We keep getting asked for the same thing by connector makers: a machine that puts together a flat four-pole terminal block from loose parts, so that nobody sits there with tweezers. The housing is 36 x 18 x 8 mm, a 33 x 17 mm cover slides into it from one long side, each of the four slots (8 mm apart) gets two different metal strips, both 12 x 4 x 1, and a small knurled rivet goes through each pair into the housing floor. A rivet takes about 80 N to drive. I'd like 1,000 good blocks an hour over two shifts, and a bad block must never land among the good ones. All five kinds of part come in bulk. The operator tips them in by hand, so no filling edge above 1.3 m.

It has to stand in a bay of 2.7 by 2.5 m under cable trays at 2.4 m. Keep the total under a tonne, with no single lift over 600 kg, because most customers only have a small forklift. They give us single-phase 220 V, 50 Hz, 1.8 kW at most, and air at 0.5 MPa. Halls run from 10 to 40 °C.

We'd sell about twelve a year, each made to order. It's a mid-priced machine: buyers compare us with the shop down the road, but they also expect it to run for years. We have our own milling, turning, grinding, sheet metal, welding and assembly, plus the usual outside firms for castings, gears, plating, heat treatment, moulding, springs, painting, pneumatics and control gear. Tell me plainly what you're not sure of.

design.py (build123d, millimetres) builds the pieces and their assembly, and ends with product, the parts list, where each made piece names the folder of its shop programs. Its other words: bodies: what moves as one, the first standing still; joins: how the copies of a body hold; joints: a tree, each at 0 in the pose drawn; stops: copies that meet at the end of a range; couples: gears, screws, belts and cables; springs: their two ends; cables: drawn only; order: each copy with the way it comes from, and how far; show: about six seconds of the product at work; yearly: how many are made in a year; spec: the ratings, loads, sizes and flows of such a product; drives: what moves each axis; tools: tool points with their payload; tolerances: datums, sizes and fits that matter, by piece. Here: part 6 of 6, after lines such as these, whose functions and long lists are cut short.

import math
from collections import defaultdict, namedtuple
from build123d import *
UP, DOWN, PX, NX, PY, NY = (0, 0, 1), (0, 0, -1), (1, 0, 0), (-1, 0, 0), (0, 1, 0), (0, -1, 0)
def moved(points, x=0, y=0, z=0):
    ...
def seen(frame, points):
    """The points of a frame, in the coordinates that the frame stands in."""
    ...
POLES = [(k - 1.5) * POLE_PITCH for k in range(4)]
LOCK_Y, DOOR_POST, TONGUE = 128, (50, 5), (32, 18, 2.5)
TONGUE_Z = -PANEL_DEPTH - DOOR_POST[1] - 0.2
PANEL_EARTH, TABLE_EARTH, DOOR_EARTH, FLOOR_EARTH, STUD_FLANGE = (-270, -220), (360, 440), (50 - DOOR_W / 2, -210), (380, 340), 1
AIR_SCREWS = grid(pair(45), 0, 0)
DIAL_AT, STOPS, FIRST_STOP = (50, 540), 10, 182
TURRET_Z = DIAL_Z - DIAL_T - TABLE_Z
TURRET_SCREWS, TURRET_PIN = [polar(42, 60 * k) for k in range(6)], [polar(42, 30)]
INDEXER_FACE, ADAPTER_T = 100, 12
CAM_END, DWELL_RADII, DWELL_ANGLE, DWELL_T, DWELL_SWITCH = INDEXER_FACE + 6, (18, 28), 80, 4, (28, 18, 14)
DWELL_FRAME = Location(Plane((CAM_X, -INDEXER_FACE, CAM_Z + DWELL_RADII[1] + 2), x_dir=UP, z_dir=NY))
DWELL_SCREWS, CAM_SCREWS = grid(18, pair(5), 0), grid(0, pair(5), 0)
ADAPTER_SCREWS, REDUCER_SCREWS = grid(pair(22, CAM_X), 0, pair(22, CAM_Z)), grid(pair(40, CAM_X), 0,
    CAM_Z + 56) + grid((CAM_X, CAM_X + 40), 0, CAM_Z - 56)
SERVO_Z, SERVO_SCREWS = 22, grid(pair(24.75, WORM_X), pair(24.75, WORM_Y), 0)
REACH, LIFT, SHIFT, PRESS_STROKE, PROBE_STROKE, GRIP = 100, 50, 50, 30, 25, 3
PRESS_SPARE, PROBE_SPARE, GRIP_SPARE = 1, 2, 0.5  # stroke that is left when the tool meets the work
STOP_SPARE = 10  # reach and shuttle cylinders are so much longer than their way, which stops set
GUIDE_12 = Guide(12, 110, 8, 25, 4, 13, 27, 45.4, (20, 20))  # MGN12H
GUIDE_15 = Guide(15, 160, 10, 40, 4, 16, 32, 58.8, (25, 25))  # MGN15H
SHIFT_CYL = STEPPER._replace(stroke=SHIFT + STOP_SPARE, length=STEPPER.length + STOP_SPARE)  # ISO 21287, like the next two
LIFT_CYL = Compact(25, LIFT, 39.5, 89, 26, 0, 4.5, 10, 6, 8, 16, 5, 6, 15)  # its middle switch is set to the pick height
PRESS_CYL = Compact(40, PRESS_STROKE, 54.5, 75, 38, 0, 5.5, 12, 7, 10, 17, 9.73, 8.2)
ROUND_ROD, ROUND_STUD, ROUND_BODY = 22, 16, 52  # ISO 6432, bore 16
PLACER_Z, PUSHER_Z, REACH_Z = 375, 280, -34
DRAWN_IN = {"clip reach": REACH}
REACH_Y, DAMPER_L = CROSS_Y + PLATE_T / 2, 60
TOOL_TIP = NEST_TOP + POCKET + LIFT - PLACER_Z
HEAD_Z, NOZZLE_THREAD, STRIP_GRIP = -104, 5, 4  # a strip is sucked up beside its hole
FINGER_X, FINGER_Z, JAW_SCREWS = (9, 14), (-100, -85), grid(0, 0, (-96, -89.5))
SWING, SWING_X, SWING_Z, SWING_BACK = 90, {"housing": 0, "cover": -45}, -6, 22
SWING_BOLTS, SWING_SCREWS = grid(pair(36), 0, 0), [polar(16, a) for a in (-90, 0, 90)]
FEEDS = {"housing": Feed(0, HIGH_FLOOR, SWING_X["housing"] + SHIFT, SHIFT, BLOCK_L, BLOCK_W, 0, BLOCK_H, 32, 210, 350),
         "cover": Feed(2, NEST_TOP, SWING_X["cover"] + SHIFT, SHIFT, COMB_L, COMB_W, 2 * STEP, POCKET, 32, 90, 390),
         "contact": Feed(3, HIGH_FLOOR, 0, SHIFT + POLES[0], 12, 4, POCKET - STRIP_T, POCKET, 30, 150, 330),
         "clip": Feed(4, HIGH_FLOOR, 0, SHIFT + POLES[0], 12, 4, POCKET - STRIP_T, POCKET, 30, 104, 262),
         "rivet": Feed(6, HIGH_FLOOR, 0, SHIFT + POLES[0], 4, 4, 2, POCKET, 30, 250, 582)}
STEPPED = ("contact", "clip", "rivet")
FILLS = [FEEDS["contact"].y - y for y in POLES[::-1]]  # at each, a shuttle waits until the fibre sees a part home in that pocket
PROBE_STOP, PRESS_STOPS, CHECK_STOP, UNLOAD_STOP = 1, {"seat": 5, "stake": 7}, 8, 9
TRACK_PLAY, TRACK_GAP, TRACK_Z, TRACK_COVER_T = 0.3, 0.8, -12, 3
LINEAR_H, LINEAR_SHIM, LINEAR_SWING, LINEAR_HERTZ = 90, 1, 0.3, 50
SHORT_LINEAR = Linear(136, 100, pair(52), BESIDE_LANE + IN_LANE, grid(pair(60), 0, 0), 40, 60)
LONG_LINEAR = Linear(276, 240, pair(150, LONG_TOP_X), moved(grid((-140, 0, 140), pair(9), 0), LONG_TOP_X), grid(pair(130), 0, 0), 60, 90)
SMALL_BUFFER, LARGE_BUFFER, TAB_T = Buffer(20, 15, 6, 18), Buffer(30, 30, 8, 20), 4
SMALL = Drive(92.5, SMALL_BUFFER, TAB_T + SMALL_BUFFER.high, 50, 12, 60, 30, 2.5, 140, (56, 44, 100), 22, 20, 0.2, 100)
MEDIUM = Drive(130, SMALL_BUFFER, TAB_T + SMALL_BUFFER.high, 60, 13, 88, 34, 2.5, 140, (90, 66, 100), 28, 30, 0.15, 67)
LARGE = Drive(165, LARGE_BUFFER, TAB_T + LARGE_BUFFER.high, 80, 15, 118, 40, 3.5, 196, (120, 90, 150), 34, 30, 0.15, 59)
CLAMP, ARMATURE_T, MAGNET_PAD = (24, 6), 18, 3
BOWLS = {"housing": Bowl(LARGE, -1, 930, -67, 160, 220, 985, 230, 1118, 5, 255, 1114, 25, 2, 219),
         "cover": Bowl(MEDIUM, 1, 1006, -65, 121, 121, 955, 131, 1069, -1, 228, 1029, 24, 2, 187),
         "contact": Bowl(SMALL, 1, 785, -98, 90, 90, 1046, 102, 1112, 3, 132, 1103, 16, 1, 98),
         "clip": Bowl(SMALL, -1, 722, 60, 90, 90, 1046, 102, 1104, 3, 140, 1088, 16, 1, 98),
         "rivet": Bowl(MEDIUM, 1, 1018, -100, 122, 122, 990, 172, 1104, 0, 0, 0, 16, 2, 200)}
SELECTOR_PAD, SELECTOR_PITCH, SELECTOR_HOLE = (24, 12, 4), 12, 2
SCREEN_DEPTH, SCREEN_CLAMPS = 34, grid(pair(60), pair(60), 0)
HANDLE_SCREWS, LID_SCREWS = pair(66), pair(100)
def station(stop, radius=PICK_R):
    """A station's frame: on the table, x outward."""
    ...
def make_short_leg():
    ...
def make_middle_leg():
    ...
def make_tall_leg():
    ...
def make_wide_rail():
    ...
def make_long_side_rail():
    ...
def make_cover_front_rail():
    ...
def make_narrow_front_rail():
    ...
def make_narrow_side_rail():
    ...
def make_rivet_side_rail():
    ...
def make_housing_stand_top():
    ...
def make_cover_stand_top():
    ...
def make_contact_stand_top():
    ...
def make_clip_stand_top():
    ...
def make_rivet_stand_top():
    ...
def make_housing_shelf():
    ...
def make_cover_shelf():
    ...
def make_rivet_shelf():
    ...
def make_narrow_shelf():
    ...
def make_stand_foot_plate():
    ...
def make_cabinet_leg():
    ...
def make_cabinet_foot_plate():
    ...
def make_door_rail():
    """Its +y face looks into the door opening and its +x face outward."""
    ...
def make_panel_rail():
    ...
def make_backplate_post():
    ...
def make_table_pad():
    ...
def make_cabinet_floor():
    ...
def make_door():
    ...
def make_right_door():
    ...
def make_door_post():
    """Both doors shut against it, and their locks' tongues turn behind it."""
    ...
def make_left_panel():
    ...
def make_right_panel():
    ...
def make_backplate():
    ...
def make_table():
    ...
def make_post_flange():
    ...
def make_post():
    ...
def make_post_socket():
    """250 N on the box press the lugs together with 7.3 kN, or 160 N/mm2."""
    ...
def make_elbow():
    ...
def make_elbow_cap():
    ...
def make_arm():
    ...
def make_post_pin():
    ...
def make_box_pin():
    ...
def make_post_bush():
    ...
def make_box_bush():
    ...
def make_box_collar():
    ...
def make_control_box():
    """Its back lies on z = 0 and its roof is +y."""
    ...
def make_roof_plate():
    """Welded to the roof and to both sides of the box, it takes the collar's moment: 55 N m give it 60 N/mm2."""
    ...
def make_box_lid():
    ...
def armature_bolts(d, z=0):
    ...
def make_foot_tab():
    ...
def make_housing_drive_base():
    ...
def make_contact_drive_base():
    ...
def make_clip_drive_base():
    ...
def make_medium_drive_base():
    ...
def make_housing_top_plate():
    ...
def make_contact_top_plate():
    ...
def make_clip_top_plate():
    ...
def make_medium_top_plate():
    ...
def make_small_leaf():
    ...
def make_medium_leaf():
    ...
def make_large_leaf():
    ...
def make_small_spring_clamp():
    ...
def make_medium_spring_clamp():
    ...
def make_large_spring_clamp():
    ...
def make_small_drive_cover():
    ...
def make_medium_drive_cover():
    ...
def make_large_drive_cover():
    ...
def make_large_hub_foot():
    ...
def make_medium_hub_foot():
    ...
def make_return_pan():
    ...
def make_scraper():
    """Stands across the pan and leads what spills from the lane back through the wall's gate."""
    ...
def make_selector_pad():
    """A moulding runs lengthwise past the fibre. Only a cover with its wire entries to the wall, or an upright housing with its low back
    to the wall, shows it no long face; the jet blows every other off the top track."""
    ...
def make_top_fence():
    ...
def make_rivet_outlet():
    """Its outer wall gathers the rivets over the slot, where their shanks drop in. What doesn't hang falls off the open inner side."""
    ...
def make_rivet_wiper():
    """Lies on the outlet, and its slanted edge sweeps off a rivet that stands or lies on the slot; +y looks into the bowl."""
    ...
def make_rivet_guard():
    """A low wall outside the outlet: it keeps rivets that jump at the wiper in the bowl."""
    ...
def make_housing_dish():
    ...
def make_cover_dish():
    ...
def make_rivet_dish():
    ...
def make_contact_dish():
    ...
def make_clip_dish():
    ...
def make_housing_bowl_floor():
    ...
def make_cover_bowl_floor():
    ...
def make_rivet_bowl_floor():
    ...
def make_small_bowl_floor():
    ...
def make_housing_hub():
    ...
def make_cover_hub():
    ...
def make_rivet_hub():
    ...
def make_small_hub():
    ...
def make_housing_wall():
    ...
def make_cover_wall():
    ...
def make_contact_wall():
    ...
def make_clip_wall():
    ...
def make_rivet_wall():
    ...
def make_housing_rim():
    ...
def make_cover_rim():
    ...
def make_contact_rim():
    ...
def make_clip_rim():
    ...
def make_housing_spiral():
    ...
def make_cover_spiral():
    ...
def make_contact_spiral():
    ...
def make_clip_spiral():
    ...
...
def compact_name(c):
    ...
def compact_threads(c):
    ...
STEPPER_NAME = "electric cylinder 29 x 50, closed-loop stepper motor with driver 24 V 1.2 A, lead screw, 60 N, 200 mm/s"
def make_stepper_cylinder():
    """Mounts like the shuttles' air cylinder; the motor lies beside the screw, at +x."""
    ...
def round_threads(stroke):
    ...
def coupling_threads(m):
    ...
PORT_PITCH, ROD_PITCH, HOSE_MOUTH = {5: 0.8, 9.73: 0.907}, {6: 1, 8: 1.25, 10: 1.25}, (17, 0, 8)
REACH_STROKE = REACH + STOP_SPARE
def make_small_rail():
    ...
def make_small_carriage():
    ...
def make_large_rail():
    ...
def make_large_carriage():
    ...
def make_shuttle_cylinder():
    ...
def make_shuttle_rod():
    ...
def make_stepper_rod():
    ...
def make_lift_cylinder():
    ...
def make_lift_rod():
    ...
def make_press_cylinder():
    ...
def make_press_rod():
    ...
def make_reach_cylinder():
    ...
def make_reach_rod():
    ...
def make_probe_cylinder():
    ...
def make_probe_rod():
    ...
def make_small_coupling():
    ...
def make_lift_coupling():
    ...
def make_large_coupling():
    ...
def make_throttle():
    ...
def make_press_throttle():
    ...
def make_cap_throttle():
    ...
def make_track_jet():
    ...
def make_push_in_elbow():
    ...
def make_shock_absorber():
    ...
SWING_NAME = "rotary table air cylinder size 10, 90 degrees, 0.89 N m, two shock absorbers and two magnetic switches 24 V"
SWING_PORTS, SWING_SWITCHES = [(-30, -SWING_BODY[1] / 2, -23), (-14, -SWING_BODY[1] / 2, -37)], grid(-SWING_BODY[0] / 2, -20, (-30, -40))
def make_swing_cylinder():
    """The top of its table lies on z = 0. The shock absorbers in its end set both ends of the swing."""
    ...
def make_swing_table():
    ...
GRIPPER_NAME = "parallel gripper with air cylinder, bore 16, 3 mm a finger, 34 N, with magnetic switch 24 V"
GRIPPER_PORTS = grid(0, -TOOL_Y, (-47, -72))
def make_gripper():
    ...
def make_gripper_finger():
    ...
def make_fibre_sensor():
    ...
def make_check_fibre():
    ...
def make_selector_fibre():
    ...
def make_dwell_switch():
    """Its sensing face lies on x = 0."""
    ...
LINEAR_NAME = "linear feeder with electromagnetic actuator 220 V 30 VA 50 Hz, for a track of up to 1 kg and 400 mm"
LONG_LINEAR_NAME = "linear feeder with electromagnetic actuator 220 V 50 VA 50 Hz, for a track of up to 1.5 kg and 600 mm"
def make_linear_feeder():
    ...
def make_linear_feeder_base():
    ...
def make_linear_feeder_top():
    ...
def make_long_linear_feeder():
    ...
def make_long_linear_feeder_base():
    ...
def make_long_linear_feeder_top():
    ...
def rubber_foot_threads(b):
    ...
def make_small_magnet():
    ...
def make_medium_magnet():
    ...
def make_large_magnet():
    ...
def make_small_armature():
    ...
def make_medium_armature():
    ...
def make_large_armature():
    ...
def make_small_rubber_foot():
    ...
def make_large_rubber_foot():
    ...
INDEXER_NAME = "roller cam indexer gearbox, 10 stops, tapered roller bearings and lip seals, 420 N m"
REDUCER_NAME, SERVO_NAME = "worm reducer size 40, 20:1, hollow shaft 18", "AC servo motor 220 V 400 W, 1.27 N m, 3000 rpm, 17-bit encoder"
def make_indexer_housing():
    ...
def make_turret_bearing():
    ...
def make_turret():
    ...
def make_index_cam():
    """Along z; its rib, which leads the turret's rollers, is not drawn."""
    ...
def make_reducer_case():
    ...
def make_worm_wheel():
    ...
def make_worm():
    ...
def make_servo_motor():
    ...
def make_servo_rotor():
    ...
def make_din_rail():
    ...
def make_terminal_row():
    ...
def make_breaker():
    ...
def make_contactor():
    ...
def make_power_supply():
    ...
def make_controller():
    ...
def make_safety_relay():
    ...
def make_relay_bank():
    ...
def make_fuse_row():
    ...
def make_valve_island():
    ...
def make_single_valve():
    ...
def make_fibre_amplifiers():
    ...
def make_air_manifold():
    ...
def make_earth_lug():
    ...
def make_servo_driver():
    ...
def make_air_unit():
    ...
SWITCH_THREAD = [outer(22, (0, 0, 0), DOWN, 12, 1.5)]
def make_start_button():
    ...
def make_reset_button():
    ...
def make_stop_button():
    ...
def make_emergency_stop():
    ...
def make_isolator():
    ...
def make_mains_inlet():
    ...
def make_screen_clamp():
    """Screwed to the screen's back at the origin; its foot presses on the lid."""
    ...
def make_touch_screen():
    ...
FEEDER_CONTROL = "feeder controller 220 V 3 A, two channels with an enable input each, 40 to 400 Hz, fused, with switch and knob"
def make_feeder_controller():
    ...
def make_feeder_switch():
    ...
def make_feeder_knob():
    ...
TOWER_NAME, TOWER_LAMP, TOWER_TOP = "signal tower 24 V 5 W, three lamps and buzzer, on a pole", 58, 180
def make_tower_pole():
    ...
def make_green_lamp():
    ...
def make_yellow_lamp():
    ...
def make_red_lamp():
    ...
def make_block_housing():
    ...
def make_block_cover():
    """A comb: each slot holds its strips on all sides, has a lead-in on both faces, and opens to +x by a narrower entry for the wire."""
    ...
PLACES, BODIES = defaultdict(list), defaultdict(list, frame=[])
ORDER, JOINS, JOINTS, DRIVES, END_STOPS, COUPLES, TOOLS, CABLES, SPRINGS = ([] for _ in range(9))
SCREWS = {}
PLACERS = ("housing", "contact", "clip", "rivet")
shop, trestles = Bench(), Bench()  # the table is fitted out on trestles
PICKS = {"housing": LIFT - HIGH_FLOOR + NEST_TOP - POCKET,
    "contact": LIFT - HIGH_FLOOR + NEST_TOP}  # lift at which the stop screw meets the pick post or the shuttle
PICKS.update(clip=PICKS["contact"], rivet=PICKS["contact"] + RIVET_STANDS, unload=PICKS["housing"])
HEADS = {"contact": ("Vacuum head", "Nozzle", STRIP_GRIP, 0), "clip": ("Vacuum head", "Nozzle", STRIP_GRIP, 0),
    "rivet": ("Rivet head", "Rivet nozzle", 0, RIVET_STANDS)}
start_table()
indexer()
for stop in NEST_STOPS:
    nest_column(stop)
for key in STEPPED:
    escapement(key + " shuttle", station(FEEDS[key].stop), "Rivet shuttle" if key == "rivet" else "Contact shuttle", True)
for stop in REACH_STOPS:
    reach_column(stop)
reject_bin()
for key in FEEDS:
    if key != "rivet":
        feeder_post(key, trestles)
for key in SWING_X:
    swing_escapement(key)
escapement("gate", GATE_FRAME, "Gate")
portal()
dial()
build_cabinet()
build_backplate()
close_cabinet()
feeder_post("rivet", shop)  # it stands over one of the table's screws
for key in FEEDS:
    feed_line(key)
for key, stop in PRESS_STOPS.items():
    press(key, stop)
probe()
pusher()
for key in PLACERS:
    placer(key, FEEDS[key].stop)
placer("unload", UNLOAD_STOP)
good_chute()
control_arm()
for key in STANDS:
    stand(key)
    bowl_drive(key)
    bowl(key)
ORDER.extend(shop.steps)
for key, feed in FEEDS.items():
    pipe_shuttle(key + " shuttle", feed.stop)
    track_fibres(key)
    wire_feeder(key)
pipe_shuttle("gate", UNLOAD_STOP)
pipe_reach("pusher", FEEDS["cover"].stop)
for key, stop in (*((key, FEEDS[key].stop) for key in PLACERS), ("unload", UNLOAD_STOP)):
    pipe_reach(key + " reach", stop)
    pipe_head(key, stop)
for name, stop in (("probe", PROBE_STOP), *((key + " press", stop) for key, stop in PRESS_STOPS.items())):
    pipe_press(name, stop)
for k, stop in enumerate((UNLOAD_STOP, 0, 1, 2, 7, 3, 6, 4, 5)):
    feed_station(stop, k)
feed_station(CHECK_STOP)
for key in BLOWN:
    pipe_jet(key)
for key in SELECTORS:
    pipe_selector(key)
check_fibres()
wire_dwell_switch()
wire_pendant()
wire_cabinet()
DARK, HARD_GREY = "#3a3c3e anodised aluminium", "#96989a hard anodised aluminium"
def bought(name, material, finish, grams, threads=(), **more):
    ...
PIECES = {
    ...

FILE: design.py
    "Friction screw": bought("set screw with brass tip M8 x 18", "steel", "blackened steel", 5, [outer(8, (0, 0, 0), DOWN, 17)]),
    "Door pivot": bought("shoulder screw 8 x 10, M6, ISO 7379, 12.9", "alloy steel 12.9", "blackened steel", 11.1,
        [outer(6, (0, 0, -PIVOT_NECK[1]), DOWN, PIVOT_THREAD - PIVOT_NECK[1])]),
    "Levelling foot": bought(FOOT_NAME, "steel", "chrome", 380, [outer(16, (0, 0, 48), UP, 84)]),
    "Foot pad": bought(FOOT_NAME, "rubber", "#b5651d rubber", 30),
    "Table grommet": bought("cable grommet for a 32 hole", "rubber", "black rubber", 5),
    "Gland": bought("cable gland M20 x 1.5", "PA6", "black plastic", 10, [outer(20, (0, 0, 0), DOWN, 9, 1.5)]),
    "Lead gland": bought("cable gland M12 x 1.5, clamps 3 to 6.5", "brass", "nickel", 11, [outer(12, (0, 0, 0), DOWN, 5, 1.5)]),
    "Door pull": bought("recessed door pull 34 x 116, clip-in", "ABS", "black plastic", 25),
    "Door lock": bought(LOCK_NAME, "zinc", "chrome", 55, [outer(22, (0, 0, 0), DOWN, 20, 1.5)]),
    "Lock core": bought(LOCK_NAME, "brass", "nickel", 28, [inner(6, (0, 0, TONGUE_Z - TONGUE[2] + 0.1), UP, 11.9)]),
    "Lock tongue": bought("tongue 32 for a quarter-turn cam lock, square 8", "steel", "zinc steel", 13),
    "Box handle": bought("bow handle 132, M6", "PA6-GF30", "black plastic", 70, [inner(6, (x, 0, 0), UP, 12) for x in HANDLE_SCREWS]),
    "Stepper cylinder": bought(STEPPER_NAME, "aluminium", "aluminium", 420,
        [inner(SHIFT_CYL.screw, p, DOWN, 8) for p in compact_holes(SHIFT_CYL, 0)]),
    "Small rail": bought("profile rail and carriage miniature 12, long, 110 long, 3.72 kN", "bearing steel", "ground steel", 72),
    "Small carriage": bought("profile rail and carriage miniature 12, long, 110 long, 3.72 kN", "bearing steel", "ground steel", 54,
        [inner(3, p, DOWN, 4) for p in carriage_holes(GUIDE_12)]),
    "Large rail": bought("profile rail and carriage miniature 15, long, 160 long, 6.37 kN", "bearing steel", "ground steel", 170),
    "Large carriage": bought("profile rail and carriage miniature 15, long, 160 long, 6.37 kN", "bearing steel", "ground steel", 92,
        [inner(3, p, DOWN, 4) for p in carriage_holes(GUIDE_15)]),
    "Shuttle cylinder": bought(compact_name(SHIFT_CYL), "aluminium", "aluminium", 155, compact_threads(SHIFT_CYL)),
    "Shuttle rod": bought(compact_name(SHIFT_CYL), "stainless steel", "chrome", 33,
        [outer(6, (0, 0, SHIFT_CYL.shoulder), UP, SHIFT_CYL.stud_l)]),
    "Stepper rod": bought(STEPPER_NAME, "stainless steel", "chrome", 33, [outer(6, (0, 0, SHIFT_CYL.shoulder), UP, SHIFT_CYL.stud_l)]),
    "Lift cylinder": bought(compact_name(LIFT_CYL), "aluminium", "aluminium", 260, compact_threads(LIFT_CYL)),
    "Lift rod": bought(compact_name(LIFT_CYL), "stainless steel", "chrome", 54,
        [outer(LIFT_CYL.stud, (0, 0, LIFT_CYL.shoulder), UP, LIFT_CYL.stud_l)]),
    "Press cylinder": bought(compact_name(PRESS_CYL), "aluminium", "aluminium", 420, compact_threads(PRESS_CYL)),
    "Press rod": bought(compact_name(PRESS_CYL), "stainless steel", "chrome", 72,
        [outer(10, (0, 0, PRESS_CYL.shoulder), UP, PRESS_CYL.stud_l, ROD_PITCH[10])]),
    "Reach cylinder": bought("round air cylinder 16 x 110, with two magnetic switches 24 V", "stainless steel 304 and aluminium",
        "stainless steel", 110, round_threads(REACH_STROKE)),
    "Reach rod": bought("round air cylinder 16 x 110, with two magnetic switches 24 V", "stainless steel", "chrome", 46,
        [outer(6, (0, 0, ROUND_ROD + STOP_SPARE / 2), UP, ROUND_STUD)]),
    "Probe cylinder": bought("round air cylinder 16 x 25, with two magnetic switches 24 V", "stainless steel 304 and aluminium",
        "stainless steel", 70, round_threads(PROBE_STROKE)),
    "Probe rod": bought("round air cylinder 16 x 25, with two magnetic switches 24 V", "stainless steel", "chrome", 28,
        [outer(6, (0, 0, ROUND_ROD), UP, ROUND_STUD)]),
    "Small coupling": bought("floating coupling M6", "steel", "nickel", 24, coupling_threads(6)),
    "Lift coupling": bought("floating coupling M8", "steel", "nickel", 50, coupling_threads(8)),
    "Large coupling": bought("floating coupling M10 x 1.25", "steel", "nickel", 85, coupling_threads(10)),
    "Throttle": bought("one-way flow control elbow M5, hose 4", "brass", "nickel", 8, [outer(5, (0, 0, 0), DOWN, 4)]),
    "Press throttle": bought("one-way flow control elbow with pilot check G1/8, hose 4", "brass", "nickel", 22,
        [outer(9.73, (0, 0, 0), DOWN, 4, PORT_PITCH[9.73])]),
    "Cap throttle": bought("one-way flow control elbow G1/8, hose 4", "brass", "nickel", 16,
        [outer(9.73, (0, 0, 0), DOWN, 4, PORT_PITCH[9.73])]),
    "Track jet": bought("blow nozzle M5 with throttle, jet 1 mm at 30 degrees, hose 4", "brass", "nickel", 8,
        [outer(5, (0, 0, 0), DOWN, TRACK_COVER_T)]),
    "Push-in elbow": bought("push-in elbow M5, hose 4", "brass", "black plastic", 4, [outer(5, (0, 0, 0), DOWN, 4)]),
    "Shock absorber": bought("shock absorber M8 x 1 with stop face, 3 N m", "steel", "blackened steel", 17,
        [outer(8, (0, 0, 3), UP, DAMPER_L - 3, 1)]),
    "Swing cylinder": bought(SWING_NAME, "aluminium", DARK, 440, [inner(5, p, PY, 5) for p in SWING_PORTS]),
    "Swing table": bought(SWING_NAME, "aluminium", "aluminium", 100, [inner(4, p, DOWN, 10) for p in SWING_SCREWS]),
    "Gripper": bought(GRIPPER_NAME, "aluminium", "aluminium", 105, [inner(5, p, NY, 5) for p in GRIPPER_PORTS]),
    "Gripper finger": bought(GRIPPER_NAME, "stainless steel", "stainless steel", 6,
        [inner(3, p, NX, 5) for p in moved(JAW_SCREWS, FINGER_X[1])]),
    "Fibre sensor": bought("fibre sensor head M4, right-angled, short, reflective, with amplifier 24 V", "brass", "nickel", 2,
        [outer(4, (0, 0, 0), DOWN, TRACK_COVER_T)]),
    "Check fibre": bought("fibre sensor head M4, right-angled, fixed focus 4 mm", "brass", "nickel", 2,
        [outer(4, (0, 0, 0), DOWN, TRACK_COVER_T)]),
    "Selector fibre": bought("fibre sensor head M4, right-angled, reflective, with amplifier 24 V", "brass", "nickel", 3,
        [outer(4, (0, 0, 0), DOWN, SELECTOR_PAD[2])]),
    "Dwell switch": bought("inductive proximity switch 24 V, square 18, senses 5 mm", "PBT", "yellow plastic", 20),
    "Linear feeder": bought(LINEAR_NAME, "steel", "#d8d9c2 paint", 2600),
    "Linear feeder base": bought(LINEAR_NAME, "cast iron", "black paint", 750),
    "Linear feeder top": bought(LINEAR_NAME, "aluminium", "aluminium", 130, [inner(4, p, DOWN, 10) for p in SHORT_LINEAR.screws]),
    "Long linear feeder": bought(LONG_LINEAR_NAME, "steel", "#d8d9c2 paint", 6200),
    "Long linear feeder base": bought(LONG_LINEAR_NAME, "cast iron", "black paint", 1350),
    "Long linear feeder top": bought(LONG_LINEAR_NAME, "aluminium", "aluminium", 325, [inner(4, p, DOWN, 10) for p in LONG_LINEAR.screws]),
    "Small magnet": bought("electromagnetic actuator, vibrator magnet with armature 220 V 100 VA", "electrical steel and copper",
        "dark grey paint", 1200),
    "Medium magnet": bought("electromagnetic actuator, vibrator magnet with armature 220 V 250 VA", "electrical steel and copper",
        "dark grey paint", 2700),
    "Large magnet": bought("electromagnetic actuator, vibrator magnet with armature 220 V 400 VA", "electrical steel and copper",
        "dark grey paint", 7000),

    "Small armature": bought("electromagnetic actuator, vibrator magnet with armature 220 V 100 VA", "electrical steel", "steel", 160,
        [inner(6, p, DOWN, ARMATURE_T - 2) for p in armature_bolts(SMALL)]),
    "Medium armature": bought("electromagnetic actuator, vibrator magnet with armature 220 V 250 VA", "electrical steel", "steel", 400,
        [inner(6, p, DOWN, ARMATURE_T - 2) for p in armature_bolts(MEDIUM)]),
    "Large armature": bought("electromagnetic actuator, vibrator magnet with armature 220 V 400 VA", "electrical steel", "steel", 730,
        [inner(6, p, DOWN, ARMATURE_T - 2) for p in armature_bolts(LARGE)]),
    "Small rubber foot": bought("rubber buffer mount 20 x 15 M6, two studs 18 mm", "rubber NR", "black rubber", 21,
        rubber_foot_threads(SMALL_BUFFER)),
    "Large rubber foot": bought("rubber buffer mount 30 x 30 M8, two studs 20 mm", "rubber NR", "black rubber", 57,
        rubber_foot_threads(LARGE_BUFFER)),
    "Indexer housing": bought(INDEXER_NAME, "cast iron", "#34383b paint", 17000,
        [*(inner(6, p, NY, 12) for p in moved(ADAPTER_SCREWS, y=INDEXER_FACE)),
        *(inner(3, p, PY, 9) for p in seen(DWELL_FRAME, DWELL_SCREWS))]),
    "Turret bearing": bought(INDEXER_NAME, "bearing steel", "ground steel", 280),
    "Turret": bought(INDEXER_NAME, "steel", "steel", 3600, [inner(8, p, DOWN, 14) for p in moved(TURRET_SCREWS, z=TURRET_Z)]),
    "Index cam": bought(INDEXER_NAME, "steel", "ground steel", 1400,
        [inner(4, p, UP, 10) for p in seen(Rot(Z=90), moved(CAM_SCREWS, z=-CAM_END))]),
    "Reducer case": bought(REDUCER_NAME, "aluminium", "silver paint", 1500, [inner(5, p, UP, 10) for p in moved(SERVO_SCREWS, z=SERVO_Z)]),
    "Worm wheel": bought(REDUCER_NAME, "bronze", "bronze", 600),
    "Worm": bought(REDUCER_NAME, "steel", "ground steel", 200),
    "Servo motor": bought(SERVO_NAME, "aluminium", "black paint", 1000),
    "Servo rotor": bought(SERVO_NAME, "steel", "steel", 400),
    "DIN rail": bought("mounting rail EN 60715 35 x 7.5, 800 long", "steel", "zinc steel", 270),
    "Terminal row": bought("row of rail terminals 2.5 mm2, with earth terminals", "brass in PA6", "grey plastic", 800),
    "Breaker": bought("circuit breaker, two poles, 230 V C10", "PA6", "white plastic", 220),
    "Contactor": bought("contactor 230 V 12 A, coil 24 V", "PA6", "dark grey plastic", 330),
    "Power supply": bought("rail power supply 220 V to 24 V 10 A, fused", "aluminium", "aluminium", 1000),
    "Controller": bought("programmable controller 24 V, 80 inputs, 56 outputs, Ethernet", "ABS", "dark grey plastic", 1300),
    "Safety relay": bought("two-channel safety relay 24 V, manual reset", "PA6", "yellow plastic", 240),
    "Relay bank": bought("bank of sixteen slim relays, coil 24 V", "PA6", "blue plastic", 380),
    "Fuse row": bought("row of sixteen fuse terminals 24 V, fuses 5 x 20, 2 A", "brass in PA6", "black plastic", 260),
    "Valve island": bought("valve island, five 5/2 solenoid valves 24 V 1 W, one pilot check, ejector with vacuum switch, 12 sensor sockets",
        "aluminium", "aluminium", 620),
    "Single valve": bought("5/2 solenoid valve 24 V 1 W on a base with two sensor sockets", "aluminium", "aluminium", 190),
    "Fibre amplifiers": bought("block of five fibre sensor amplifiers 24 V", "PC", "black plastic", 130),
    "Air manifold": bought("air manifold with ten push-in fittings, hose 8", "aluminium", "aluminium", 340),
    "Earth lug": bought("ring cable lug M4, 2.5 mm2", "copper", "tin", 1),
    "Earth stud": bought("earthing weld stud M4 x 10, flange 12", "mild steel S235", "copper", 2, [outer(4, (0, 0, STUD_FLANGE), UP, 10)]),
    "Servo driver": bought("servo driver 220 V 400 W, 2.8 A, 8.4 A peak", "ABS", "black plastic", 900),
    "Air unit": bought("filter, regulator and 24 V dump valve G1/4, with gauge, 10 bar", "aluminium", "aluminium", 900,
        [inner(5, p, UP, 10) for p in AIR_SCREWS]),
    "Start button": bought("industrial push button 22, green, 24 V", "PA6", "green plastic", 30, SWITCH_THREAD),
    "Reset button": bought("industrial push button 22, blue, 24 V", "PA6", "blue plastic", 30, SWITCH_THREAD),
    "Stop button": bought("industrial push button 22, red, 24 V", "PA6", "red plastic", 30, SWITCH_THREAD),
    "Emergency stop": bought("emergency stop 22, two opening contacts", "PA6", "red plastic", 60, SWITCH_THREAD),
    "Isolator": bought("mains isolator switch 230 V 16 A, two poles", "PA6", "red plastic", 90, SWITCH_THREAD),
    "Mains inlet": bought("mains inlet connector 230 V 16 A, two poles and earth", "brass in PA6", "blue plastic", 80, SWITCH_THREAD),
    "Screen clamp": bought("panel clamp for a touch screen", "steel", "zinc steel", 16),
    "Touch screen": bought("touch screen 7 inch, 24 V 8 W, Ethernet", "ABS", "black plastic", 600,
        [inner(4, p, UP, 9) for p in moved(SCREEN_CLAMPS, z=-SCREEN_DEPTH)]),
    "Feeder controller": bought(FEEDER_CONTROL, "steel", "#c9963c paint", 520),
    "Feeder switch": bought(FEEDER_CONTROL, "PA6", "red plastic", 6),
    "Feeder knob": bought(FEEDER_CONTROL, "ABS", "black plastic", 6),
    "Tower pole": bought(TOWER_NAME, "ABS", "white plastic", 220),
    "Green lamp": bought(TOWER_NAME, "PC", "green plastic", 50),
    "Yellow lamp": bought(TOWER_NAME, "PC", "yellow plastic", 50),
    "Red lamp": bought(TOWER_NAME, "PC", "red plastic", 50),
    "Block housing": bought("customer's moulding: housing of the terminal block", "PA6", "white plastic", 3, prop=True),
    "Block cover": bought("customer's moulding: cover of the terminal block", "PA6", "white plastic", 1.5, prop=True),
    **{name: {"bought": f"ISO4762 M{m}x{length}"} for name, (m, length) in SCREWS.items()},
}
for head, nozzle_piece, x, _ in HEADS.values():
    PIECES[nozzle_piece]["threads"] = [outer(4, (0, 0, 0), UP, NOZZLE_THREAD)]
    PIECES[head]["threads"] = [inner(4, (x, y, HEAD_Z), UP, 6) for y in POLES]


def copies(name, piece):
    return [place * piece for place in PLACES[name]]


if __name__ == "__main__":
    assembly = Compound(children=[
        *copies("Short leg", make_short_leg()),  # Short leg
        *copies("Middle leg", make_middle_leg()),  # Middle leg
        *copies("Tall leg", make_tall_leg()),  # Tall leg
        *copies("Wide rail", make_wide_rail()),  # Wide rail
        *copies("Long side rail", make_long_side_rail()),  # Long side rail
        *copies("Cover front rail", make_cover_front_rail()),  # Cover front rail
        *copies("Narrow front rail", make_narrow_front_rail()),  # Narrow front rail
        *copies("Narrow side rail", make_narrow_side_rail()),  # Narrow side rail
        *copies("Rivet side rail", make_rivet_side_rail()),  # Rivet side rail
        *copies("Housing stand top", make_housing_stand_top()),  # Housing stand top
        *copies("Cover stand top", make_cover_stand_top()),  # Cover stand top
        *copies("Contact stand top", make_contact_stand_top()),  # Contact stand top
        *copies("Clip stand top", make_clip_stand_top()),  # Clip stand top
        *copies("Rivet stand top", make_rivet_stand_top()),  # Rivet stand top
        *copies("Housing shelf", make_housing_shelf()),  # Housing shelf
        *copies("Cover shelf", make_cover_shelf()),  # Cover shelf
        *copies("Rivet shelf", make_rivet_shelf()),  # Rivet shelf
        *copies("Narrow shelf", make_narrow_shelf()),  # Narrow shelf
        *copies("Stand foot plate", make_stand_foot_plate()),  # Stand foot plate
        *copies("Cabinet leg", make_cabinet_leg()),  # Cabinet leg
        *copies("Cabinet foot plate", make_cabinet_foot_plate()),  # Cabinet foot plate
        *copies("Door rail", make_door_rail()),  # Door rail
        *copies("Panel rail", make_panel_rail()),  # Panel rail
        *copies("Backplate post", make_backplate_post()),  # Backplate post
        *copies("Door post", make_door_post()),  # Door post
        *copies("Table pad", make_table_pad()),  # Table pad
        *copies("Cabinet floor", make_cabinet_floor()),  # Cabinet floor
        *copies("Door", make_door()),  # Door
        *copies("Right door", make_right_door()),  # Right door
        *copies("Left panel", make_left_panel()),  # Left panel
        *copies("Right panel", make_right_panel()),  # Right panel
        *copies("Backplate", make_backplate()),  # Backplate
        *copies("Table", make_table()),  # Table
        *copies("Post flange", make_post_flange()),  # Post flange
        *copies("Post", make_post()),  # Post
        *copies("Post socket", make_post_socket()),  # Post socket
        *copies("Elbow", make_elbow()),  # Elbow
        *copies("Elbow cap", make_elbow_cap()),  # Elbow cap
        *copies("Arm", make_arm()),  # Arm
        *copies("Post pin", make_post_pin()),  # Post pin
        *copies("Box pin", make_box_pin()),  # Box pin
        *copies("Post bush", make_post_bush()),  # Post bush
        *copies("Box bush", make_box_bush()),  # Box bush
        *copies("Box collar", make_box_collar()),  # Box collar
        *copies("Control box", make_control_box()),  # Control box
        *copies("Roof plate", make_roof_plate()),  # Roof plate
        *copies("Box lid", make_box_lid()),  # Box lid
        *copies("Foot tab", make_foot_tab()),  # Foot tab
        *copies("Housing drive base", make_housing_drive_base()),  # Housing drive base
        *copies("Contact drive base", make_contact_drive_base()),  # Contact drive base
        *copies("Clip drive base", make_clip_drive_base()),  # Clip drive base
        *copies("Medium drive base", make_medium_drive_base()),  # Medium drive base
        *copies("Housing top plate", make_housing_top_plate()),  # Housing top plate
        *copies("Contact top plate", make_contact_top_plate()),  # Contact top plate
        *copies("Clip top plate", make_clip_top_plate()),  # Clip top plate
        *copies("Medium top plate", make_medium_top_plate()),  # Medium top plate
        *copies("Small leaf", make_small_leaf()),  # Small leaf
        *copies("Medium leaf", make_medium_leaf()),  # Medium leaf
        *copies("Large leaf", make_large_leaf()),  # Large leaf
        *copies("Small spring clamp", make_small_spring_clamp()),  # Small spring clamp
        *copies("Medium spring clamp", make_medium_spring_clamp()),  # Medium spring clamp
        *copies("Large spring clamp", make_large_spring_clamp()),  # Large spring clamp
        *copies("Small drive cover", make_small_drive_cover()),  # Small drive cover
        *copies("Medium drive cover", make_medium_drive_cover()),  # Medium drive cover
        *copies("Large drive cover", make_large_drive_cover()),  # Large drive cover
        *copies("Housing dish", make_housing_dish()),  # Housing dish
        *copies("Cover dish", make_cover_dish()),  # Cover dish
        *copies("Rivet dish", make_rivet_dish()),  # Rivet dish
        *copies("Contact dish", make_contact_dish()),  # Contact dish
        *copies("Clip dish", make_clip_dish()),  # Clip dish
        *copies("Housing bowl floor", make_housing_bowl_floor()),  # Housing bowl floor
        *copies("Cover bowl floor", make_cover_bowl_floor()),  # Cover bowl floor
        *copies("Rivet bowl floor", make_rivet_bowl_floor()),  # Rivet bowl floor
        *copies("Small bowl floor", make_small_bowl_floor()),  # Small bowl floor
        *copies("Housing hub", make_housing_hub()),  # Housing hub
        *copies("Large hub foot", make_large_hub_foot()),  # Large hub foot
        *copies("Medium hub foot", make_medium_hub_foot()),  # Medium hub foot
        *copies("Cover hub", make_cover_hub()),  # Cover hub
        *copies("Rivet hub", make_rivet_hub()),  # Rivet hub
        *copies("Small hub", make_small_hub()),  # Small hub
        *copies("Housing wall", make_housing_wall()),  # Housing wall
        *copies("Cover wall", make_cover_wall()),  # Cover wall
        *copies("Contact wall", make_contact_wall()),  # Contact wall
        *copies("Clip wall", make_clip_wall()),  # Clip wall
        *copies("Rivet wall", make_rivet_wall()),  # Rivet wall
        *copies("Rivet band", make_rivet_band()),  # Rivet band
        *copies("Rivet guard", make_rivet_guard()),  # Rivet guard
        *copies("Housing rim", make_housing_rim()),  # Housing rim
        *copies("Cover rim", make_cover_rim()),  # Cover rim
        *copies("Contact rim", make_contact_rim()),  # Contact rim
        *copies("Clip rim", make_clip_rim()),  # Clip rim
        *copies("Housing spiral", make_housing_spiral()),  # Housing spiral
        *copies("Cover spiral", make_cover_spiral()),  # Cover spiral
        *copies("Contact spiral", make_contact_spiral()),  # Contact spiral
        *copies("Clip spiral", make_clip_spiral()),  # Clip spiral
        *copies("Rivet spiral", make_rivet_spiral()),  # Rivet spiral
        *copies("Housing ramp", make_housing_ramp()),  # Housing ramp
        *copies("Cover ramp", make_cover_ramp()),  # Cover ramp
        *copies("Contact ramp", make_contact_ramp()),  # Contact ramp
        *copies("Clip ramp", make_clip_ramp()),  # Clip ramp
        *copies("Rivet ramp", make_rivet_ramp()),  # Rivet ramp
        *copies("Housing top track", make_housing_top_track()),  # Housing top track
        *copies("Cover top track", make_cover_top_track()),  # Cover top track
        *copies("Strip top track", make_strip_top_track()),  # Strip top track
        *copies("Cover lane", make_cover_lane()),  # Cover lane
        *copies("Cover inner rail", make_cover_inner_rail()),  # Cover inner rail
        *copies("Cover outer rail", make_cover_outer_rail()),  # Cover outer rail
        *copies("Top fence", make_top_fence()),  # Top fence
        *copies("Rivet lane", make_rivet_lane()),  # Rivet lane
        *copies("Rivet inner rail", make_rivet_inner_rail()),  # Rivet inner rail
        *copies("Rivet outer rail", make_rivet_outer_rail()),  # Rivet outer rail
        *copies("Long bracket", make_long_bracket()),  # Long bracket
        *copies("Short bracket", make_short_bracket()),  # Short bracket
        *copies("Return pan", make_return_pan()),  # Return pan
        *copies("Scraper", make_scraper()),  # Scraper
        *copies("Return chute", make_return_chute()),  # Return chute
        *copies("Selector pad", make_selector_pad()),  # Selector pad
        *copies("Housing wiper", make_housing_wiper()),  # Housing wiper
        *copies("Cover wiper", make_cover_wiper()),  # Cover wiper
        *copies("Strip wiper", make_strip_wiper()),  # Strip wiper
        *copies("Rivet wiper", make_rivet_wiper()),  # Rivet wiper
        *copies("Housing outlet", make_housing_outlet()),  # Housing outlet
        *copies("Cover outlet", make_cover_outlet()),  # Cover outlet
        *copies("Contact outlet", make_contact_outlet()),  # Contact outlet
        *copies("Clip outlet", make_clip_outlet()),  # Clip outlet
        *copies("Rivet outlet", make_rivet_outlet()),  # Rivet outlet
        *copies("Housing track", make_housing_track()),  # Housing track
        *copies("Cover track", make_cover_track()),  # Cover track
        *copies("Contact track", make_contact_track()),  # Contact track
        *copies("Clip track", make_clip_track()),  # Clip track
        *copies("Rivet track", make_rivet_track()),  # Rivet track
        *copies("Housing track cover", make_housing_track_cover()),  # Housing track cover
        *copies("Cover track cover", make_cover_track_cover()),  # Cover track cover
        *copies("Contact track cover", make_contact_track_cover()),  # Contact track cover
        *copies("Clip track cover", make_clip_track_cover()),  # Clip track cover
        *copies("Rivet track cover", make_rivet_track_cover()),  # Rivet track cover
        *copies("Dial", make_dial()),  # Dial
        *copies("Nest", make_nest()),  # Nest
        *copies("Reducer adapter", make_reducer_adapter()),  # Reducer adapter
        *copies("Dwell cam", make_dwell_cam()),  # Dwell cam
        *copies("Upright base", make_upright_base()),  # Upright base
        *copies("Placer column", make_placer_column()),  # Placer column
        *copies("Pusher column", make_pusher_column()),  # Pusher column
        *copies("High riser", make_high_riser()),  # High riser
        *copies("Low riser", make_low_riser()),  # Low riser
        *copies("High shuttle post", make_high_shuttle_post()),  # High shuttle post
        *copies("High swing post", make_high_swing_post()),  # High swing post
        *copies("Low swing post", make_low_swing_post()),  # Low swing post
        *copies("Outrigger post", make_outrigger_post()),  # Outrigger post
        *copies("Outrigger", make_outrigger()),  # Outrigger
        *copies("Long outrigger", make_long_outrigger()),  # Long outrigger
        *copies("Portal foot", make_portal_foot()),  # Portal foot
        *copies("Portal pillar", make_portal_pillar()),  # Portal pillar
        *copies("Cross head", make_cross_head()),  # Cross head
        *copies("Housing shuttle", make_housing_shuttle()),  # Housing shuttle
        *copies("Contact shuttle", make_contact_shuttle()),  # Contact shuttle
        *copies("Rivet shuttle", make_rivet_shuttle()),  # Rivet shuttle
        *copies("Cover shuttle", make_cover_shuttle()),  # Cover shuttle
        *copies("Gate", make_gate()),  # Gate
        *copies("Shuttle lug", make_shuttle_lug()),  # Shuttle lug
        *copies("Shuttle stop", make_shuttle_stop()),  # Shuttle stop
        *copies("Shuttle bracket", make_shuttle_bracket()),  # Shuttle bracket
        *copies("Bridge", make_bridge()),  # Bridge
        *copies("Bridge pillar", make_bridge_pillar()),  # Bridge pillar
        *copies("Beam", make_beam()),  # Beam
        *copies("Pusher beam", make_pusher_beam()),  # Pusher beam
        *copies("Reach bracket", make_reach_bracket()),  # Reach bracket
        *copies("Drive lug", make_drive_lug()),  # Drive lug
        *copies("Stop block", make_stop_block()),  # Stop block
        *copies("Cross slide", make_cross_slide()),  # Cross slide
        *copies("Pusher slide", make_pusher_slide()),  # Pusher slide
        *copies("Pusher finger", make_pusher_finger()),  # Pusher finger
        *copies("Lift mount", make_lift_mount()),  # Lift mount
        *copies("Lift slide", make_lift_slide()),  # Lift slide
        *copies("Vacuum head", make_vacuum_head()),  # Vacuum head
        *copies("Rivet head", make_rivet_head()),  # Rivet head
        *copies("Nozzle", make_nozzle()),  # Nozzle
        *copies("Rivet nozzle", make_rivet_nozzle()),  # Rivet nozzle
        *copies("Jaw", make_jaw()),  # Jaw
        *copies("Press column", make_press_column()),  # Press column
        *copies("Probe column", make_probe_column()),  # Probe column
        *copies("Check column", make_check_column()),  # Check column
        *copies("Press head", make_press_head()),  # Press head
        *copies("Probe head", make_probe_head()),  # Probe head
        *copies("Check plate", make_check_plate()),  # Check plate
        *copies("Ram", make_ram()),  # Ram
        *copies("Seat punch", make_seat_punch()),  # Seat punch
        *copies("Stake punch", make_stake_punch()),  # Stake punch
        *copies("Anvil", make_anvil()),  # Anvil
        *copies("Pick post", make_pick_post()),  # Pick post
        *copies("Probe tip", make_probe_tip()),  # Probe tip
        *copies("Good chute", make_good_chute()),  # Good chute
        *copies("Reject bin", make_reject_bin()),  # Reject bin
        *copies("Chute leg", make_chute_leg()),  # Chute leg
        *copies("Chute foot", make_chute_foot()),  # Chute foot
        *copies("Foot nut", make_nut(16, 24, 8)),  # Foot nut
        *copies("Stop nut", make_nut(4, 7, 2.2)),  # Stop nut
        *copies("Seam nut", make_nut(5, 8, 2.7)),  # Seam nut
        *copies("Seam screw", make_button_screw(5, 6)),  # Seam screw
        *copies("Rod nut", make_nut(6, 10, 3)),  # Rod nut
        *copies("Lift rod nut", make_nut(8, 13, 4)),  # Lift rod nut
        *copies("Bowl washer", make_washer(13, 24, 2.5)),  # Bowl washer
        *copies("Table screw", make_sunk_screw(10, 30)),  # Table screw
        *copies("Armature screw", make_sunk_screw(6, 40)),  # Armature screw
        *copies("Long armature screw", make_sunk_screw(6, 50)),  # Long armature screw
        *copies("Cover screw", make_button_screw(5, 10)),  # Cover screw
        *copies("Lid screw", make_tapping_screw(4.2, 9.5)),  # Lid screw
        *copies("Base dowel", make_dowel(8, 28)),  # Base dowel
        *copies("Upright dowel", make_dowel(5, 20)),  # Upright dowel
        *copies("Nest dowel", make_dowel(5, 20)),  # Nest dowel
        *copies("Turret dowel", make_diamond_pin(6, 24, 13, 1.5)),  # Turret dowel
        *copies("Indexer dowel", make_diamond_pin(8, 28, 14, 1, 7.9)),  # Indexer dowel
        *copies("Drive pin", make_dowel(8, 16)),  # Drive pin
        *copies("Press rod nut", make_nut(10, 16, 5)),  # Press rod nut
        *copies("Damper nut", make_nut(8, 13, 4)),  # Damper nut
        *copies("Small buffer nut", make_lock_nut(6, 10, 7)),  # Small buffer nut
        *copies("Large buffer nut", make_lock_nut(8, 13, 9.2)),  # Large buffer nut
        *copies("Earth nut", make_lock_nut(4, 7, 5)),  # Earth nut
        *copies("Rivet nut M4", make_rivet_nut_m4()),  # Rivet nut M4
        *copies("Rivet nut M5", make_rivet_nut_m5()),  # Rivet nut M5
        *copies("Rivet nut M6", make_rivet_nut_m6()),  # Rivet nut M6
        *copies("Anvil shim", make_anvil_shim()),  # Anvil shim
        *copies("Feeder shim", make_feeder_shim()),  # Feeder shim
        *copies("Long feeder shim", make_long_feeder_shim()),  # Long feeder shim
        *copies("Bridge shim", make_bridge_shim()),  # Bridge shim
        *copies("Seam washer", make_seam_washer()),  # Seam washer
        *copies("Door washer", make_door_washer()),  # Door washer
        *copies("Thrust washer", make_thrust_washer()),  # Thrust washer
        *copies("Switch nut", make_switch_nut()),  # Switch nut
        *copies("Gland nut", make_gland_nut()),  # Gland nut
        *copies("Lock nut", make_nut(22, 28, 5)),  # Lock nut
        *copies("Lead gland nut", make_nut(12, 15, 2.8)),  # Lead gland nut
        *copies("Circlip", make_circlip()),  # Circlip
        *copies("Friction screw", make_friction_screw()),  # Friction screw
        *copies("Door pivot", make_door_pivot()),  # Door pivot
        *copies("Levelling foot", make_levelling_foot()),  # Levelling foot
        *copies("Foot pad", make_foot_pad()),  # Foot pad
        *copies("Table grommet", make_table_grommet()),  # Table grommet
        *copies("Gland", make_gland()),  # Gland
        *copies("Lead gland", make_lead_gland()),  # Lead gland
        *copies("Door pull", make_door_pull()),  # Door pull
        *copies("Door lock", make_door_lock()),  # Door lock
        *copies("Lock core", make_lock_core()),  # Lock core
        *copies("Lock tongue", make_lock_tongue()),  # Lock tongue
        *copies("Box handle", make_box_handle()),  # Box handle
        *copies("Stepper cylinder", make_stepper_cylinder()),  # Stepper cylinder
        *copies("Small rail", make_small_rail()),  # Small rail
        *copies("Small carriage", make_small_carriage()),  # Small carriage
        *copies("Large rail", make_large_rail()),  # Large rail
        *copies("Large carriage", make_large_carriage()),  # Large carriage
        *copies("Shuttle cylinder", make_shuttle_cylinder()),  # Shuttle cylinder
        *copies("Shuttle rod", make_shuttle_rod()),  # Shuttle rod
        *copies("Stepper rod", make_stepper_rod()),  # Stepper rod
        *copies("Lift cylinder", make_lift_cylinder()),  # Lift cylinder
        *copies("Lift rod", make_lift_rod()),  # Lift rod
        *copies("Press cylinder", make_press_cylinder()),  # Press cylinder
        *copies("Press rod", make_press_rod()),  # Press rod
        *copies("Reach cylinder", make_reach_cylinder()),  # Reach cylinder
        *copies("Reach rod", make_reach_rod()),  # Reach rod
        *copies("Probe cylinder", make_probe_cylinder()),  # Probe cylinder
        *copies("Probe rod", make_probe_rod()),  # Probe rod
        *copies("Small coupling", make_small_coupling()),  # Small coupling
        *copies("Lift coupling", make_lift_coupling()),  # Lift coupling
        *copies("Large coupling", make_large_coupling()),  # Large coupling
        *copies("Throttle", make_throttle()),  # Throttle
        *copies("Press throttle", make_press_throttle()),  # Press throttle
        *copies("Cap throttle", make_cap_throttle()),  # Cap throttle
        *copies("Track jet", make_track_jet()),  # Track jet
        *copies("Push-in elbow", make_push_in_elbow()),  # Push-in elbow
        *copies("Shock absorber", make_shock_absorber()),  # Shock absorber
        *copies("Swing cylinder", make_swing_cylinder()),  # Swing cylinder
        *copies("Swing table", make_swing_table()),  # Swing table
        *copies("Gripper", make_gripper()),  # Gripper
        *copies("Gripper finger", make_gripper_finger()),  # Gripper finger
        *copies("Fibre sensor", make_fibre_sensor()),  # Fibre sensor
        *copies("Check fibre", make_check_fibre()),  # Check fibre
        *copies("Selector fibre", make_selector_fibre()),  # Selector fibre
        *copies("Dwell switch", make_dwell_switch()),  # Dwell switch
        *copies("Linear feeder", make_linear_feeder()),  # Linear feeder
        *copies("Linear feeder base", make_linear_feeder_base()),  # Linear feeder base
        *copies("Linear feeder top", make_linear_feeder_top()),  # Linear feeder top
        *copies("Long linear feeder", make_long_linear_feeder()),  # Long linear feeder
        *copies("Long linear feeder base", make_long_linear_feeder_base()),  # Long linear feeder base
        *copies("Long linear feeder top", make_long_linear_feeder_top()),  # Long linear feeder top
        *copies("Small magnet", make_small_magnet()),  # Small magnet
        *copies("Medium magnet", make_medium_magnet()),  # Medium magnet
        *copies("Large magnet", make_large_magnet()),  # Large magnet
        *copies("Small armature", make_small_armature()),  # Small armature
        *copies("Medium armature", make_medium_armature()),  # Medium armature
        *copies("Large armature", make_large_armature()),  # Large armature
        *copies("Small rubber foot", make_small_rubber_foot()),  # Small rubber foot
        *copies("Large rubber foot", make_large_rubber_foot()),  # Large rubber foot
        *copies("Indexer housing", make_indexer_housing()),  # Indexer housing
        *copies("Turret bearing", make_turret_bearing()),  # Turret bearing
        *copies("Turret", make_turret()),  # Turret
        *copies("Index cam", make_index_cam()),  # Index cam
        *copies("Reducer case", make_reducer_case()),  # Reducer case
        *copies("Worm wheel", make_worm_wheel()),  # Worm wheel
        *copies("Worm", make_worm()),  # Worm
        *copies("Servo motor", make_servo_motor()),  # Servo motor
        *copies("Servo rotor", make_servo_rotor()),  # Servo rotor
        *copies("DIN rail", make_din_rail()),  # DIN rail
        *copies("Terminal row", make_terminal_row()),  # Terminal row
        *copies("Breaker", make_breaker()),  # Breaker
        *copies("Contactor", make_contactor()),  # Contactor
        *copies("Power supply", make_power_supply()),  # Power supply
        *copies("Controller", make_controller()),  # Controller
        *copies("Safety relay", make_safety_relay()),  # Safety relay
        *copies("Relay bank", make_relay_bank()),  # Relay bank
        *copies("Fuse row", make_fuse_row()),  # Fuse row
        *copies("Valve island", make_valve_island()),  # Valve island
        *copies("Single valve", make_single_valve()),  # Single valve
        *copies("Fibre amplifiers", make_fibre_amplifiers()),  # Fibre amplifiers
        *copies("Air manifold", make_air_manifold()),  # Air manifold
        *copies("Earth lug", make_earth_lug()),  # Earth lug
        *copies("Earth stud", make_earth_stud()),  # Earth stud
        *copies("Servo driver", make_servo_driver()),  # Servo driver
        *copies("Air unit", make_air_unit()),  # Air unit

        *copies("Start button", make_start_button()),  # Start button
        *copies("Reset button", make_reset_button()),  # Reset button
        *copies("Stop button", make_stop_button()),  # Stop button
        *copies("Emergency stop", make_emergency_stop()),  # Emergency stop
        *copies("Isolator", make_isolator()),  # Isolator
        *copies("Mains inlet", make_mains_inlet()),  # Mains inlet
        *copies("Screen clamp", make_screen_clamp()),  # Screen clamp
        *copies("Touch screen", make_touch_screen()),  # Touch screen
        *copies("Feeder controller", make_feeder_controller()),  # Feeder controller
        *copies("Feeder switch", make_feeder_switch()),  # Feeder switch
        *copies("Feeder knob", make_feeder_knob()),  # Feeder knob
        *copies("Tower pole", make_tower_pole()),  # Tower pole
        *copies("Green lamp", make_green_lamp()),  # Green lamp
        *copies("Yellow lamp", make_yellow_lamp()),  # Yellow lamp
        *copies("Red lamp", make_red_lamp()),  # Red lamp
        *copies("Block housing", make_block_housing()),  # Block housing
        *copies("Block cover", make_block_cover()),  # Block cover
        *copies("Screw M3x6", make_cap_screw(3, 6)),  # Screw M3x6
        *copies("Screw M3x8", make_cap_screw(3, 8)),  # Screw M3x8
        *copies("Screw M3x10", make_cap_screw(3, 10)),  # Screw M3x10
        *copies("Screw M3x12", make_cap_screw(3, 12)),  # Screw M3x12
        *copies("Screw M3x20", make_cap_screw(3, 20)),  # Screw M3x20
        *copies("Screw M4x6", make_cap_screw(4, 6)),  # Screw M4x6
        *copies("Screw M4x8", make_cap_screw(4, 8)),  # Screw M4x8
        *copies("Screw M4x10", make_cap_screw(4, 10)),  # Screw M4x10
        *copies("Screw M4x12", make_cap_screw(4, 12)),  # Screw M4x12
        *copies("Screw M4x14", make_cap_screw(4, 14)),  # Screw M4x14
        *copies("Screw M4x16", make_cap_screw(4, 16)),  # Screw M4x16
        *copies("Screw M4x25", make_cap_screw(4, 25)),  # Screw M4x25
        *copies("Screw M4x30", make_cap_screw(4, 30)),  # Screw M4x30
        *copies("Screw M4x35", make_cap_screw(4, 35)),  # Screw M4x35
        *copies("Screw M4x40", make_cap_screw(4, 40)),  # Screw M4x40
        *copies("Screw M4x50", make_cap_screw(4, 50)),  # Screw M4x50
        *copies("Screw M4x100", make_cap_screw(4, 100)),  # Screw M4x100
        *copies("Screw M5x10", make_cap_screw(5, 10)),  # Screw M5x10
        *copies("Screw M5x12", make_cap_screw(5, 12)),  # Screw M5x12
        *copies("Screw M5x16", make_cap_screw(5, 16)),  # Screw M5x16
        *copies("Screw M5x20", make_cap_screw(5, 20)),  # Screw M5x20
        *copies("Screw M5x25", make_cap_screw(5, 25)),  # Screw M5x25
        *copies("Screw M5x45", make_cap_screw(5, 45)),  # Screw M5x45
        *copies("Screw M5x90", make_cap_screw(5, 90)),  # Screw M5x90
        *copies("Screw M6x10", make_cap_screw(6, 10)),  # Screw M6x10
        *copies("Screw M6x16", make_cap_screw(6, 16)),  # Screw M6x16
        *copies("Screw M6x18", make_cap_screw(6, 18)),  # Screw M6x18
        *copies("Screw M6x20", make_cap_screw(6, 20)),  # Screw M6x20
        *copies("Screw M6x25", make_cap_screw(6, 25)),  # Screw M6x25
        *copies("Screw M6x35", make_cap_screw(6, 35)),  # Screw M6x35
        *copies("Screw M8x25", make_cap_screw(8, 25)),  # Screw M8x25
        *copies("Screw M8x30", make_cap_screw(8, 30)),  # Screw M8x30
        *copies("Screw M8x35", make_cap_screw(8, 35)),  # Screw M8x35
        *copies("Screw M8x45", make_cap_screw(8, 45)),  # Screw M8x45
        *copies("Screw M10x30", make_cap_screw(10, 30)),  # Screw M10x30
        *copies("Screw M12x50", make_cap_screw(12, 50)),  # Screw M12x50
        *copies("Screw M12x60", make_cap_screw(12, 60)),  # Screw M12x60
        *copies("Screw M12x100", make_cap_screw(12, 100)),  # Screw M12x100
    ])

SHUTTLES = [key + " shuttle" for key in FEEDS]


def fingers(name, closed):
    return {f"{name} {side} finger": (GRIP - GRIP_SPARE) * closed for side in ("outer", "inner")}


def all_at(joints, value, suffix=""):
    return {joint + suffix: value for joint in joints}


def reaching(value):
    return {key + " reach": value - DRAWN_IN.get(key + " reach", 0) for key in PLACERS}


def shaking(sign):
    return {**{key + " bowl": sign * b.drive.twist for key, b in BOWLS.items()}, **all_at(FEEDS, sign * LINEAR_SWING, " track")}


def vacuum(key):
    b, (_, _, x, short) = shop.at(station(FEEDS[key].stop) * Pos(-DRAWN_IN.get(key + " reach", 0), 0, PLACER_Z)), HEADS[key]
    return {"of": "air", "bar": 0.8, "in": b.point((x, POLES[0], TOOL_TIP + short + 0.5)), "out": b.point((x, POLES[-1], GALLERY_Z)),
        "bore": 1.2}


SHOW = [
    ({**all_at(SWING_X, SWING, " shuttle"), **all_at(STEPPED, FILLS[0], " shuttle"), **reaching(0), "dial": 360 / STOPS, **shaking(1)}, 1.2),
    *(({**all_at(STEPPED, fill, " shuttle"), **shaking((-1) ** k)}, 0.3) for k, fill in enumerate(FILLS[1:], 1)),
    ({**all_at(SHUTTLES, 0), "unload reach": REACH, **shaking(-1)}, 0.6),
    ({**{key + " lift": PICKS[key] for key in PLACERS}, "unload lift": LIFT, "probe": PROBE_STROKE - PROBE_SPARE, **shaking(1)}, 0.5),
    ({**fingers("housing", True), **fingers("unload", True), **all_at(PRESS_STOPS, PRESS_STROKE, " press"), **shaking(-1)}, 0.4),
    ({**all_at((*PLACERS, "unload"), 0, " lift"), "probe": 0, **shaking(1)}, 0.5),
    ({**reaching(REACH), "unload reach": 0, "pusher": REACH, **all_at(PRESS_STOPS, 0, " press"), **shaking(-1)}, 0.7),
    ({**all_at(PLACERS, LIFT, " lift"), "gate": SHIFT, **shaking(1)}, 0.5),
    ({**fingers("housing", False), **fingers("unload", False), **shaking(-1)}, 0.3),
    ({**all_at(PLACERS, 0, " lift"), "gate": 0, **shaking(1)}, 0.5),
    ({**reaching(0), "pusher": 0, **shaking(0)}, 0.6),
    ({"dial": 2 * 360 / STOPS, "arm": 25, "box": -45}, 1.2),
]

product = {
    "name": "Five-bowl terminal block assembly machine",
    "yearly": 12,
    "pieces": PIECES,
    "bodies": dict(BODIES),
    "joins": JOINS,
    "joints": JOINTS,
    "stops": END_STOPS,
    "couples": COUPLES,
    "springs": SPRINGS,
    "drives": DRIVES,
    "tools": TOOLS,
    # Each station is lined up with its nest and bolted first; its dowel holes are then reamed through base and table
    "tolerances": {"together": [["Table", "Upright base"]]},
    # Supply rails
    #   220 V 50 Hz, 16 A: inlet, isolator, three breakers C10; earth goes to the backplate, the table and the terminal row, and by bare
    #     welded studs to the frame, both panels and all four doors
    #   220 V switched: breakers 1 and 2 through the contactor, for the servo driver (2.8 A, 8.4 A peak) and five feeder
    #     controllers (5.8 A in all)
    #   24 V, 10 A: breaker 3 and the power supply, for controller, screen, tower, safety relay, valves, sensors and steppers (7 A in all);
    #     a fuse of 2 A for each of ten stations, the three steppers, the pendant, the controller and the safety relay
    #   Air, 0.5 MPa: filter, regulator and dump valve, the manifold, and one hose 8 to the valves of each station
    # Loads and inputs
    #   Servo motor and its encoder: servo driver, two orange cables; the driver takes pulses from the controller and limits the torque
    #   No brake: the worm and the cam's dwell hold the dial. The dwell switch homes the cam, and no head comes down without it
    #   Bowl magnet and linear feeder: one channel each of their feeder controller, by a three-core lead with earth. Two relays of the bank
    #     enable the two channels through further cores of the supply lead, so a full track stops its bowl and runs on itself
    #   15 air cylinders, 2 rotary tables and 2 grippers: a 5/2 valve each on the station's column, by two hoses; 3 vacuum heads: the island's
    #     ejector, by one hose
    #   2 selector jets and 2 track jets: a throttled valve of the station's island each, by one hose
    #   3 electric cylinders, each with its driver: 24 V through the safety relay, and its positions from the controller,
    #     by one lead from the island
    #   The gate drops a block if the probe, a vacuum switch (one open nozzle trips it) or a check fibre has failed it
    #   Touch screen: green Ethernet cable from the controller, 24 V with the buttons' cable; tower: three relays of the bank;
    #     all through post and arm
    # Stop circuit
    #   Both emergency stops lie in series on the two channels of the safety relay, which drops the contactor, the steppers and
    #     the dump valve; the blue button resets it
    #   A pilot check on the rod side alone keeps each lift and press up without air; the cap side vents, so a ram that is down lets go
    #   The machine has no guard
    # A cable of several cores is drawn as one, and its plugs and the pilot lines of the checks are left out
    "cables": CABLES,
    "order": ORDER,
    "show": [{"move": move, "seconds": seconds} for move, seconds in SHOW],
    "spec": {"grams": 760000, "size": [2425, 2230, 2100], "volts": 220, "watts": 1800, "flows": [vacuum(key) for key in HEADS]},
}
